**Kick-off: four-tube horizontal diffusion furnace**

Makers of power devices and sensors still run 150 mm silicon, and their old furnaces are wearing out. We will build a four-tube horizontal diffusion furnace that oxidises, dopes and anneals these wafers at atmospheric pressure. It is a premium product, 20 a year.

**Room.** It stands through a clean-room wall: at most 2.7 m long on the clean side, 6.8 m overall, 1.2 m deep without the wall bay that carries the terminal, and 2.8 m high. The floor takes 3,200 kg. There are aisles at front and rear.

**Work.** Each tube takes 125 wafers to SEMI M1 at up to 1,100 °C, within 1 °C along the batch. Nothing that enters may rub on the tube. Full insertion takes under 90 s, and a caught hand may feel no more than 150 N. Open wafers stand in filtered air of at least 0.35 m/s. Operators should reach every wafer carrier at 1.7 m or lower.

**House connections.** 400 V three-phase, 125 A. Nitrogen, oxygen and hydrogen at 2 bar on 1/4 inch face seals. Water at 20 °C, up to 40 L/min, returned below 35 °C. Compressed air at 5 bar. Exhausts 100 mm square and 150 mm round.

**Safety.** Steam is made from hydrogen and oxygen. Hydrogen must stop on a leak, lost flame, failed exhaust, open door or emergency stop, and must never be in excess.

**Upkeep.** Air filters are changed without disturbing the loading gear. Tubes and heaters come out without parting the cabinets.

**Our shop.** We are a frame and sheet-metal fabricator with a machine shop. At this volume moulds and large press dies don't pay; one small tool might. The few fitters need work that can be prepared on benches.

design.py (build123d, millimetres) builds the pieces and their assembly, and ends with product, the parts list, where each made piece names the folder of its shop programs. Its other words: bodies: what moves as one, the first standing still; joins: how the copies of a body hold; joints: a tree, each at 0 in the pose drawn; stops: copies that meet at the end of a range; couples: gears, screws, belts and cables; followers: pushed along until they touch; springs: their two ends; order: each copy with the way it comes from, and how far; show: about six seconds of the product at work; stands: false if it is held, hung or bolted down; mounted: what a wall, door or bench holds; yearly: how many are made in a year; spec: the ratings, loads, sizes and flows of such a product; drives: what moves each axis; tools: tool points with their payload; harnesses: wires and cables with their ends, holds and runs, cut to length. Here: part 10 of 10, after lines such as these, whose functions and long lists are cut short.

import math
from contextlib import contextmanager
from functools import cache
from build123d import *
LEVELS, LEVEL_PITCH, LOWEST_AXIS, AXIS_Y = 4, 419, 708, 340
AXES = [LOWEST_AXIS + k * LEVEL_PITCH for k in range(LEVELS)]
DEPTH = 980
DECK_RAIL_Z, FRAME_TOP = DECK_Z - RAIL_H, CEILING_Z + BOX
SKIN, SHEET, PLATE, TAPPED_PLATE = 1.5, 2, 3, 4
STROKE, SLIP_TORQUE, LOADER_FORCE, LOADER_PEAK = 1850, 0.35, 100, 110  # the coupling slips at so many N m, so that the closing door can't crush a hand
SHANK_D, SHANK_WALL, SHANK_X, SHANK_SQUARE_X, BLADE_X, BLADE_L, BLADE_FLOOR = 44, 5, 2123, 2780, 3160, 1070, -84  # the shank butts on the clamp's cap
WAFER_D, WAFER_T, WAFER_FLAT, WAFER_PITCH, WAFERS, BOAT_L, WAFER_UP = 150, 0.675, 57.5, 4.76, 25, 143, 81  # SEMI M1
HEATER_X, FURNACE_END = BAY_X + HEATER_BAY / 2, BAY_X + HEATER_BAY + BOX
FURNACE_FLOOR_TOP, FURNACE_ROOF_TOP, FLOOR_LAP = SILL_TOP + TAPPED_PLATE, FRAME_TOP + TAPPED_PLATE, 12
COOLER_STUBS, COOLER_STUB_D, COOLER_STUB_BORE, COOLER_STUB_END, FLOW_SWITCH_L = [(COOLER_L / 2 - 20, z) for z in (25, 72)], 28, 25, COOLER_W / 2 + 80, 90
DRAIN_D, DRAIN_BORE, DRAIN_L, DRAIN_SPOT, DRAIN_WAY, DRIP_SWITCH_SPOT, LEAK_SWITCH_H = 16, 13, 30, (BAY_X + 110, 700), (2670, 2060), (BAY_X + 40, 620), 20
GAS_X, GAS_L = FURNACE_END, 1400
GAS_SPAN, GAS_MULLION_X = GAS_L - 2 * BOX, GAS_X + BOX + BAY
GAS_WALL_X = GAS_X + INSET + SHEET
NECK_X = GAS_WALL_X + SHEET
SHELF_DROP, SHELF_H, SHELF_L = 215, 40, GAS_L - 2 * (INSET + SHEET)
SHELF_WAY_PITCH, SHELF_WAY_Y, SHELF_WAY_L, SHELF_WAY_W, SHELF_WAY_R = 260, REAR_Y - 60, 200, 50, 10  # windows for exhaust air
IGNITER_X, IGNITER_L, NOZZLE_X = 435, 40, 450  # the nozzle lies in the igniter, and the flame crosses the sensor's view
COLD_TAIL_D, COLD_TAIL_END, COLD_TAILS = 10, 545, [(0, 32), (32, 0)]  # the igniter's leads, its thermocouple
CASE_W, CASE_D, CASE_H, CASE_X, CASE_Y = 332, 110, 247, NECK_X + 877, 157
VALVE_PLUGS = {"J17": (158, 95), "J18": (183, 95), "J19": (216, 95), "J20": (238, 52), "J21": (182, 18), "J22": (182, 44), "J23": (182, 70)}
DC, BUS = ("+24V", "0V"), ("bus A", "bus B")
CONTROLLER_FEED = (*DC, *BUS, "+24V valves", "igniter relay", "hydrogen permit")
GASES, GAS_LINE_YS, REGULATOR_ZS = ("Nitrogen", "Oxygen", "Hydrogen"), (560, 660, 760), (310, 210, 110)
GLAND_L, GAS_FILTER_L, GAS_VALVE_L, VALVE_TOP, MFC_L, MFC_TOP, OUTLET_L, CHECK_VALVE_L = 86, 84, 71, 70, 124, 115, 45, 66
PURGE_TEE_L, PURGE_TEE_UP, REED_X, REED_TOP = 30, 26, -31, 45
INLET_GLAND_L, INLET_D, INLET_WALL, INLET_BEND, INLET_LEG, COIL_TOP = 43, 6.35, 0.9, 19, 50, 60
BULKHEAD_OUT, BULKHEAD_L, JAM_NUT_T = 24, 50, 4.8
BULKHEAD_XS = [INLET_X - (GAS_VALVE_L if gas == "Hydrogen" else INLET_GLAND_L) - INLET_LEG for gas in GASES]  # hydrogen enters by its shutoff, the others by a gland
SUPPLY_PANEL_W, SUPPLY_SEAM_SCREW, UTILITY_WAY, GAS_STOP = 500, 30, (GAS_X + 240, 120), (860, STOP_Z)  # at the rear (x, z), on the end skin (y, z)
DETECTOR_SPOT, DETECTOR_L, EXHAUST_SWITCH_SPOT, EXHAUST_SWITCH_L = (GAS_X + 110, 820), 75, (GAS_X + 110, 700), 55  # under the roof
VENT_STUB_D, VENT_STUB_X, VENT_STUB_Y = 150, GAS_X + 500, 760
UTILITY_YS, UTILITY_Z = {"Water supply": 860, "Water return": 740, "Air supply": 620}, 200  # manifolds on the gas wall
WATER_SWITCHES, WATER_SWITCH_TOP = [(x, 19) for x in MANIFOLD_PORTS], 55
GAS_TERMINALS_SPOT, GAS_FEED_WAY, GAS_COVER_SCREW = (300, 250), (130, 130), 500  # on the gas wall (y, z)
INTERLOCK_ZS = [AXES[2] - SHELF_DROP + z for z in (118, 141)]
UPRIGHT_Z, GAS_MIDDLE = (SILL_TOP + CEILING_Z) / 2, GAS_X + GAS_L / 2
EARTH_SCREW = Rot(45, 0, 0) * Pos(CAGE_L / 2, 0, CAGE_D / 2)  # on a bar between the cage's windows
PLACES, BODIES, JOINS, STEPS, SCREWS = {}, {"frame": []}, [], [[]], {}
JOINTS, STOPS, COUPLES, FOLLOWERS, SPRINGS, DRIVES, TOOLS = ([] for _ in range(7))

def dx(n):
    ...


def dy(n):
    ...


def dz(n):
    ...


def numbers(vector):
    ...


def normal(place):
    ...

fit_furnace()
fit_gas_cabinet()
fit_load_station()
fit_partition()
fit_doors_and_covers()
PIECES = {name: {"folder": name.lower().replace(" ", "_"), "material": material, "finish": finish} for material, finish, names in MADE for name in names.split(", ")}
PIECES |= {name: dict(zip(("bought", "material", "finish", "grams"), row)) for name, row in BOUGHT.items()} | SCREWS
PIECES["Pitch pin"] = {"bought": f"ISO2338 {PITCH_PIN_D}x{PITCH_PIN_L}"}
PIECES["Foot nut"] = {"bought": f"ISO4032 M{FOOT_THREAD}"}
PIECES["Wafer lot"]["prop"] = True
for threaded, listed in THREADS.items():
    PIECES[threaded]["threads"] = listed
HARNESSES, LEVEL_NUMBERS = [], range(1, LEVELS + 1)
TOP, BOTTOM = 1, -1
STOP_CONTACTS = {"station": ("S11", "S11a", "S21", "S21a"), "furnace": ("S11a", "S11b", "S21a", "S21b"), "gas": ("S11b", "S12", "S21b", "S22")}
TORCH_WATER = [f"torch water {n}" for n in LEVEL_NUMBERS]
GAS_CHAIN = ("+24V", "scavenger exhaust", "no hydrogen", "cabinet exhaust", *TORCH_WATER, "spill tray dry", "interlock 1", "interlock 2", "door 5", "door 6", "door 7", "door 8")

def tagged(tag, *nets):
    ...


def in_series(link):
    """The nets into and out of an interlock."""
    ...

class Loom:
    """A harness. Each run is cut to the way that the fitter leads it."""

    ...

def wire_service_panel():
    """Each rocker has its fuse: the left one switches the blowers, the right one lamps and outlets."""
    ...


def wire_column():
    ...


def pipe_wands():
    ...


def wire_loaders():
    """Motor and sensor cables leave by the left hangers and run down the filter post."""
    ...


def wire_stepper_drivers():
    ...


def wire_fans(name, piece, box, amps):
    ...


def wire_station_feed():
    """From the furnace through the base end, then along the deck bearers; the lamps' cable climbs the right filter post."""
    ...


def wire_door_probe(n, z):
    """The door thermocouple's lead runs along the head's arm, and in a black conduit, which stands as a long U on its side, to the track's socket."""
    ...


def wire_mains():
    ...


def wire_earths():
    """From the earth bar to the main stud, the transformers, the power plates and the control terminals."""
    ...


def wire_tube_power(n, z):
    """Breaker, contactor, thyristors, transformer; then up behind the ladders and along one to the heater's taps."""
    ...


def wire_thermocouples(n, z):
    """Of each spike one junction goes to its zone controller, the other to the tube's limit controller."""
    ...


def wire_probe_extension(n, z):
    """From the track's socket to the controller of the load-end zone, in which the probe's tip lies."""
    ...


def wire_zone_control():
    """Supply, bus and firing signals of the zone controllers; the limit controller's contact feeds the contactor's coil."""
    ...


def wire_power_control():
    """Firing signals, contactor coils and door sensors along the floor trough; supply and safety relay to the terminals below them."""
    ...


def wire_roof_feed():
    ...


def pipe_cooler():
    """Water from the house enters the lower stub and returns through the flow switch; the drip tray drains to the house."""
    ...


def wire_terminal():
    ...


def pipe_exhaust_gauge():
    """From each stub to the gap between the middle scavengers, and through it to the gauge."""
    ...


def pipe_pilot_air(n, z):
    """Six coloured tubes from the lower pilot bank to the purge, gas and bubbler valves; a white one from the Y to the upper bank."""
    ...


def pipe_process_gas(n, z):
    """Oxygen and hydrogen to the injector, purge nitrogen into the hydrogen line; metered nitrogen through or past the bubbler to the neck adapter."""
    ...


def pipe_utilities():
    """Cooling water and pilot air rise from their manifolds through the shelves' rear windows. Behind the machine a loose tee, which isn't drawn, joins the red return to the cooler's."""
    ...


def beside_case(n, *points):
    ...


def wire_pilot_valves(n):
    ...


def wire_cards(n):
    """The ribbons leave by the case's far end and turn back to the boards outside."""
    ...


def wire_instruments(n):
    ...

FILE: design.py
def wire_gas_supply():
    """From the furnace to the gas terminals, and from these up through the shelves to controllers, igniters, baths, detectors and interlocks."""
    loom, x, (way_y, way_z) = Loom("Gas supply", "Interlock switch-2"), GAS_MIDDLE - SHELF_WAY_PITCH, GAS_FEED_WAY
    floor = [loom.tape("Furnace floor-1", (HEATER_X + u, way_y - 8, FURNACE_FLOOR_TOP + 8), dx(1)) for u in (-220, 100, 420, 780)]
    inside = loom.hold((GAS_X + 130, way_y + 30, way_z + 20), dx(1))
    loom.run(*floor, (GAS_X - 25, way_y, way_z), (GAS_X + 35, way_y, way_z), inside, cover="ties")
    for u, kind, amps, nets in ((70, "1.5", 8.4, ("L stop", "N", "PE")), (50, "0.75 screened", 4, (*DC, *BUS, "+24V stop", GAS_CHAIN[1]))):
        start, end = loom.deck("Control terminals", 10, u), loom.deck("Gas terminals", -24, -u)
        loom.run(start, floor[0], bend=55)
        loom.run(inside, end, bend=70)
        loom.cable(start, end, kind, amps, *nets)
    start, end = loom.deck("Control terminals", -10, 78), loom.deck("Gas terminals", -24, -28)
    loom.run(start, floor[0], bend=55)
    loom.run(inside, end, bend=70)
    loom.cable(start, end, "0.5", 0.05, *STOP_CONTACTS["gas"])
    gather, overhead = loom.hold((GAS_X + 260, GAS_TERMINALS_SPOT[0], 330), dx(1)), AXES[0] - SHELF_DROP - SHEET
    forks = [loom.hold((x, SHELF_WAY_Y, z - SHELF_DROP), dz(1)) for z in AXES]
    loom.run(gather, loom.tape("Gas shelf-1", (x, 600, overhead - 18), dy(1)), (x, SHELF_WAY_Y - 90, overhead - 110), *forks, bend=70, cover="ties")
    doors = loom.tape("Gas shelf-1", (GAS_MULLION_X - 200, DEPTH / 2, overhead - 5), dx(1))
    loom.run(gather, doors, cover="ties")
    monitor = loom.terminal("Torch monitor", 1, TOP, by="screw", pitch=6)
    flames, proofs = loom.terminal("Flame safeguard", 1, TOP, pitch=5), loom.terminal("Flame safeguard", 1, TOP, front=True, pitch=4)
    for end in (monitor, flames, proofs):
        loom.run(end, gather, bend=35, cover="ties")
    earths, stud = loom.deck("Gas terminals", -24, 0), loom.end("Earth stud", 2, "ring M8", dz(10), dy(1), dz(1))
    loom.run(earths, gather, stud, slack=6)
    loom.wire(earths, stud, "2.5 mm2", 0, "PE")

    def serve(deck, u, way, kind, amps, *nets):
        row = loom.deck("Gas terminals", deck, u)
        loom.run(row, gather, slack=8)
        loom.run(*way, bend=45)
        loom.cable(row, way[-1], kind, amps, *nets)

    for n, (z, fork) in enumerate(zip(AXES, forks), 1):
        shelf, low, u = f"Gas shelf-{n}", z - SHELF_DROP + 4, 40 * n - 100
        mount = loom.tape(shelf, (x + 60, 640, low + 6), dy(1))
        loom.run(fork, mount, bend=60)
        own = [f"{net} {n}>{net}" for net in CONTROLLER_FEED[-2:]]
        leads, junction = (loom.end("Igniter", n, "screw", (COLD_TAIL_END - IGNITER_X, *tail), dx(1), dy(1), pitch=5, fitted_in_place=True) for tail in COLD_TAILS)
        serve(24, u, (mount, loom.socket("Valve board", n, "J19", VALVE_PLUGS["J19"], CONTROLLER_FEED, high=23, fitted_in_place=True)), "0.5 screened", 1, *CONTROLLER_FEED[:-2], *own)
        serve(10, u - 9, (mount, (NECK_X + COLD_TAIL_END + 45, AXIS_Y + 90, z + 20), leads), "0.75 silicone", 1.7, f"L igniter {n}", "N")
        bath = loom.end("Bubbler bath", n, "lead", (-90, 60, 20), dx(-1), dy(1))
        serve(10, u + 7, (mount, loom.tape(shelf, (CASE_X, AXIS_Y + 60, low), dx(1)), bath), "0.75", 0.35, "L stop", "N", "PE")
        serve(-10, u, (doors, *[(GAS_MULLION_X - 100, AXIS_Y, DECK_RAIL_Z)] * (n <= 2), loom.end("Door sensor", 4 + n, "lead", dz(0))), "0.14", 0.02, *DC, *in_series(f"door {4 + n}"))
        if low < INTERLOCK_ZS[0] < z:
            front = loom.tape(shelf, (CASE_X + 110, CASE_Y + 60, low), dy(1))
            loom.run(mount, front, bend=60)
            for k in (1, 2):
                serve(-24, 8 + 12 * k, (front, loom.end("Interlock switch", k, "solder", (-13.9, 0, 6), dx(-1), dy(1), pitch=6)), "0.25", 0.05, *in_series(f"interlock {k}"))
        if low < GAS_STOP[1] < low + LEVEL_PITCH:
            rear = [loom.tape(shelf, (GAS_MIDDLE + v, SHELF_WAY_Y - 50, low), dx(1)) for v in (0, 300, 560)]
            serve(-10, 40, (fork, (x + 70, SHELF_WAY_Y - 30, low + 50), *rear, loom.stop(2)), "0.5", 0.05, *STOP_CONTACTS["gas"])
        loom.run(mount, junction, bend=45)
        loom.cable(junction, monitor, "0.22 yellow PTFE thermocouple", 0.01, *tagged(f"torch {n}", "TC+", "TC-"))
        flame, oxygen = loom.end("Flame sensor", n, "lead", dz(18), dz(1)), loom.end("Oxygen switch", n, "lead", (REED_X, 0, REED_TOP), dz(1))
        strip = loom.socket("Valve board", n, "J21", VALVE_PLUGS["J21"], (*DC, "input 1"), dy(-1), 6)
        loom.run(mount, flame, bend=30, slack=10)
        loom.run(mount, (CASE_X - 60, GAS_LINE_YS[1] + 40, z - 130), oxygen, bend=30)
        loom.run(mount, *beside_case(n, (300, -75, 120), (215, -45, 120)), strip, bend=20)
        loom.cable(flames, flame, "0.14", 0.03, *tagged(f"flame {n}", *DC, "signal"))
        loom.cable(proofs, oxygen, "0.14", 0.02, *tagged(f"oxygen {n}", "+24V", "signal"))
        loom.cable(proofs, strip, "0.14", 0.01, f"0V lit {n}>0V", f"torch lit {n}>input 1")
        lug = loom.end("Injector cage", n, "ring M4", EARTH_SCREW.position, (0, -0.707, -0.707), normal(EARTH_SCREW))
        loom.run(mount, (NECK_X + 490, AXIS_Y + 60, z - 130), (NECK_X + 490, AXIS_Y - 40, z - 80), lug, slack=20)
        loom.wire(earths, lug, "1.5 mm2 silicone", 0, "PE")
    wall = loom.tape("Gas wall-1", (GAS_WALL_X + 4, VENT_STUB_Y, AXES[-1] + 80), dz(1))
    loom.run(forks[-1], wall, bend=60, cover="ties")
    serve(-10, -40, (wall, loom.end("Hydrogen detector", 1, "lead", dz(DETECTOR_L), dz(1))), "0.25", 0.1, *DC, *in_series("no hydrogen"))
    serve(-10, 0, (wall, loom.end("Exhaust switch", 1, "lead", dz(EXHAUST_SWITCH_L), dz(1))), "0.25", 0.02, *in_series("cabinet exhaust"))
    water, row = loom.hold((GAS_WALL_X + 130, UTILITY_YS["Water return"] - 130, UTILITY_Z), dy(1)), loom.deck("Gas terminals", -24, 70)
    loom.run(water, row, bend=60, cover="ties")
    for spot, link in zip(WATER_SWITCHES, TORCH_WATER):
        switch = loom.end("Return manifold", 1, "lead", (*spot, WATER_SWITCH_TOP), dz(1))
        loom.run(switch, water, bend=35)
        loom.cable(row, switch, "0.14", 0.02, *in_series(link))
    leak, row = loom.end("Leak switch", 2, "lead", dz(LEAK_SWITCH_H), dz(1)), loom.deck("Gas terminals", -24, 46)
    loom.run(leak, row, bend=50)
    loom.cable(row, leak, "0.25", 0.02, *in_series("spill tray dry"))
    coil = loom.end("Hydrogen shutoff", 1, "lead", (GAS_VALVE_L / 2 - 15, 0, COIL_TOP - 15), dx(-1), dy(1))
    serve(-10, 78, (gather, (BULKHEAD_XS[2] - 50, 130, 185), coil), "0.5", 0.35, "+24V valves", "0V")
    link = loom.terminal("Gas terminals", 1, BOTTOM, 60, pitch=4), loom.terminal("Torch monitor", 1, BOTTOM, pitch=5)
    loom.run(*link)
    loom.wire(*link, "0.5 mm2", 0.2, *DC, "+24V valves", *(f"torch hot {n}" for n in LEVEL_NUMBERS))
    link = loom.terminal("Gas terminals", 1, BOTTOM, -20, pitch=4), loom.terminal("Flame safeguard", 1, BOTTOM, pitch=4)
    loom.run(*link, bend=45)
    loom.wire(*link, "0.5 mm2", 0.4, "+24V valves", "0V")
    for n in LEVEL_NUMBERS:
        loom.wire(*link, "0.5 mm2", 0.05, *tagged(n, "igniter relay", "torch hot", "hydrogen permit"))
    link = loom.terminal("Gas terminals", 1, TOP, -60, pitch=4), loom.terminal("Safety relay", 2, TOP, pitch=5)
    loom.run(*link)
    loom.wire(*link, "0.75 mm2", 3, "+24V stop", "0V", GAS_CHAIN[-1], "+24V valves")


for lay in (wire_service_panel, wire_column, pipe_wands, wire_loaders, wire_stepper_drivers, wire_station_feed, wire_mains, wire_earths, wire_zone_control, wire_power_control, wire_roof_feed,
            pipe_cooler, wire_terminal, pipe_exhaust_gauge, pipe_utilities, wire_gas_supply):
    lay()
for lay in (wire_door_probe, wire_tube_power, wire_thermocouples, wire_probe_extension, pipe_pilot_air, pipe_process_gas):
    for level, axis_z in enumerate(AXES, 1):
        lay(level, axis_z)
for lay in (wire_pilot_valves, wire_cards, wire_instruments):
    for level in LEVEL_NUMBERS:
        lay(level)
wire_fans("Roof fans", "Roof fan frame", 1, 0.6)
wire_fans("Blowers", "Blower frame", 2, 2.2)

LOADERS, FANS = [f"loader {n}" for n in LEVEL_NUMBERS], [f"{name} {k}" for name in ("roof fan", "blower") for k in (1, 2)]
FRONT_DOORS = [name for name in BODIES if name.startswith("front") and name.endswith("door")]


def passage(medium, bar, bore, *mouths):
    """Each mouth is a piece, its copy's number and a spot on it."""
    inlet, outlet = (numbers((PLACES[piece][n - 1] * Pos(spot)).position) for piece, n, spot in mouths)
    return {"of": medium, "bar": bar, "in": inlet, "out": outlet, "bore": bore}


product = {
    "name": "Four-tube horizontal diffusion furnace",
    "yearly": 20,
    "pieces": PIECES,
    "bodies": BODIES,
    # On the heaters "glue" is refractory cement (the heater's shell is only wrapped tight)
    "joins": JOINS,
    "joints": JOINTS,
    "stops": STOPS,
    "couples": COUPLES,
    "followers": FOLLOWERS,
    "springs": SPRINGS,
    "drives": DRIVES,
    "tools": TOOLS,
    # 400 V 125 A from the house: gland at the rear, main breaker with its lockable handle, distribution block (Mains); for each tube breaker 40 A, contactor,
    #   thyristor unit, a fuse and a transformer for each zone, and 100 A to the four heater taps (Tube power). The middle secondary is reversed, so that a
    #   tap which two zones share carries 100 A too.
    # 230 V 30 A from L1 through the control breaker to the fused control terminals: 24 V supply (Power control), roof fans (Roof fan feed), blowers, lamps and
    #   the outlets' transformer (Station feed, Service panel); through the control contactor ("L stop") the 48 V supply, igniters and baths (Gas supply).
    # 120 V 15 A from that 2 kVA transformer, whose neutral is earthed, through the outlet breaker to both outlets (Station feed, Service panel).
    # 48 V 5 A: four stepper drivers (Stepper links), each with its motor (Loaders); the loader controller commands them by bus and reads keys (Keypads), limit
    #   sensors and flow monitor (Loaders).
    # 24 V 20 A and the bus: zone controllers, which read the spikes (Thermocouples) and fire the thyristors (Zone control); terminal; tube controllers (Gas supply)
    #   with pilot valves (Valve leads) and flow controllers (Instruments).
    # Any of the three stop buttons, or a link of FURNACE_CHAIN, opens the furnace's safety relay: "0V stop" drops the four heater contactors and the control
    #   contactor, and "+24V stop" drops the gas cabinet's safety relay. A heater contactor also drops when its limit controller trips (Zone control).
    # A link of GAS_CHAIN opens the gas cabinet's relay alone: "+24V valves" drops the hydrogen shutoff, the igniters' relays and all pilot valves, and the purge
    #   valves open.
    # A tube's hydrogen pilot takes its plus from the flame safeguard ("hydrogen permit", Gas supply), whatever the processor does. It is given once the igniter is
    #   called and hot (torch monitor) and 6 l/min of oxygen flow, and is locked out if the flame isn't seen within 5 s or goes out. The orifice passes 10 l/min of
    #   hydrogen at most, so the mixture stays under 1.7 to 1. The processor only reads the result ("torch lit").
    # The earth conductor ends on the furnace's stud and goes on to the earth bar (Earths): power plates, transformers with one end of their secondaries, and from
    #   these thyristor units and heater shells (Tube power); through the terminals to the studs of station and gas cabinet, the service plate and the torches.
    "harnesses": HARNESSES,
    "order": STEPS[0],
    "stands": False,  # only the partition is fixed, to the building; the machine stands on its levelling feet
    "mounted": ["Wall post-1", "Wall post-2", "Step platform-1"] + [f"Levelling foot-{k + 1}" for k in range(len(PLACES["Levelling foot"]))],
    "show": [{"light": True, "seconds": 0.3}] + [
        {"move": dict(zip(LOADERS, pose)) | dict.fromkeys(FANS, -720 * k), "seconds": 1.6}
        for k, pose in enumerate((2 * (-STROKE, -STROKE / 2), 2 * (0, -STROKE), 2 * (0, 0)), 1)
    ] + [{"move": {f"{door} latch": 90 for door in FRONT_DOORS}, "seconds": 0.3}, {"move": dict.fromkeys(FRONT_DOORS, 85), "seconds": 1.2}],
    "spec": {
        "grams": 2475000,
        "mates": [["Flow controller-1", "MFC foot"], ["Motor plate-1", "NEMA 23 mount"],
                  ["Wafer boat-1", "wafer slots 150", [HEATER_X, AXIS_Y, AXES[0] + BLADE_FLOOR + WAFER_UP], [1, 0, 0]],
                  *[[f"Bulkhead-{k}", "face seal 1/4 male", [x, DEPTH + BULKHEAD_OUT, z], [0, 1, 0]] for k, (x, z) in enumerate(zip(BULKHEAD_XS, REGULATOR_ZS), 1)]],
        "wetted": [f"{name}-1" for name in ("Process tube", "Quartz door", "Paddle", "Heat baffle", "Wafer boat", "Neck adapter", "Torch chamber", "Injector", "Oxygen riser")],
        "meets": ["N2", "O2", "H2", "steam"],
        "wafer": WAFER_D,
        "range_c": [200, 1250],
        "volts": 400,
        "watts": 78000,
        "hot": {f"{name}-{k + 1}": heat for name, heat in (("Heater coil", 1300), ("Igniter", 800)) for k in range(len(PLACES[name]))},
        "work": [{"drive": loader, "by": "motor", "out": loader, "travel": STROKE, "newtons": 40, "rated": LOADER_FORCE} for loader in LOADERS],
        "flows": [
            passage("water", 3, 4, ("Water elbow", 2, (20, 0, 13)), ("Water elbow", 1, (20, 0, 13))),
            passage("water", 3, 12, *[("Air cooler", 1, (x, COOLER_STUB_END - 10, z)) for x, z in COOLER_STUBS]),
        ],
    },
}
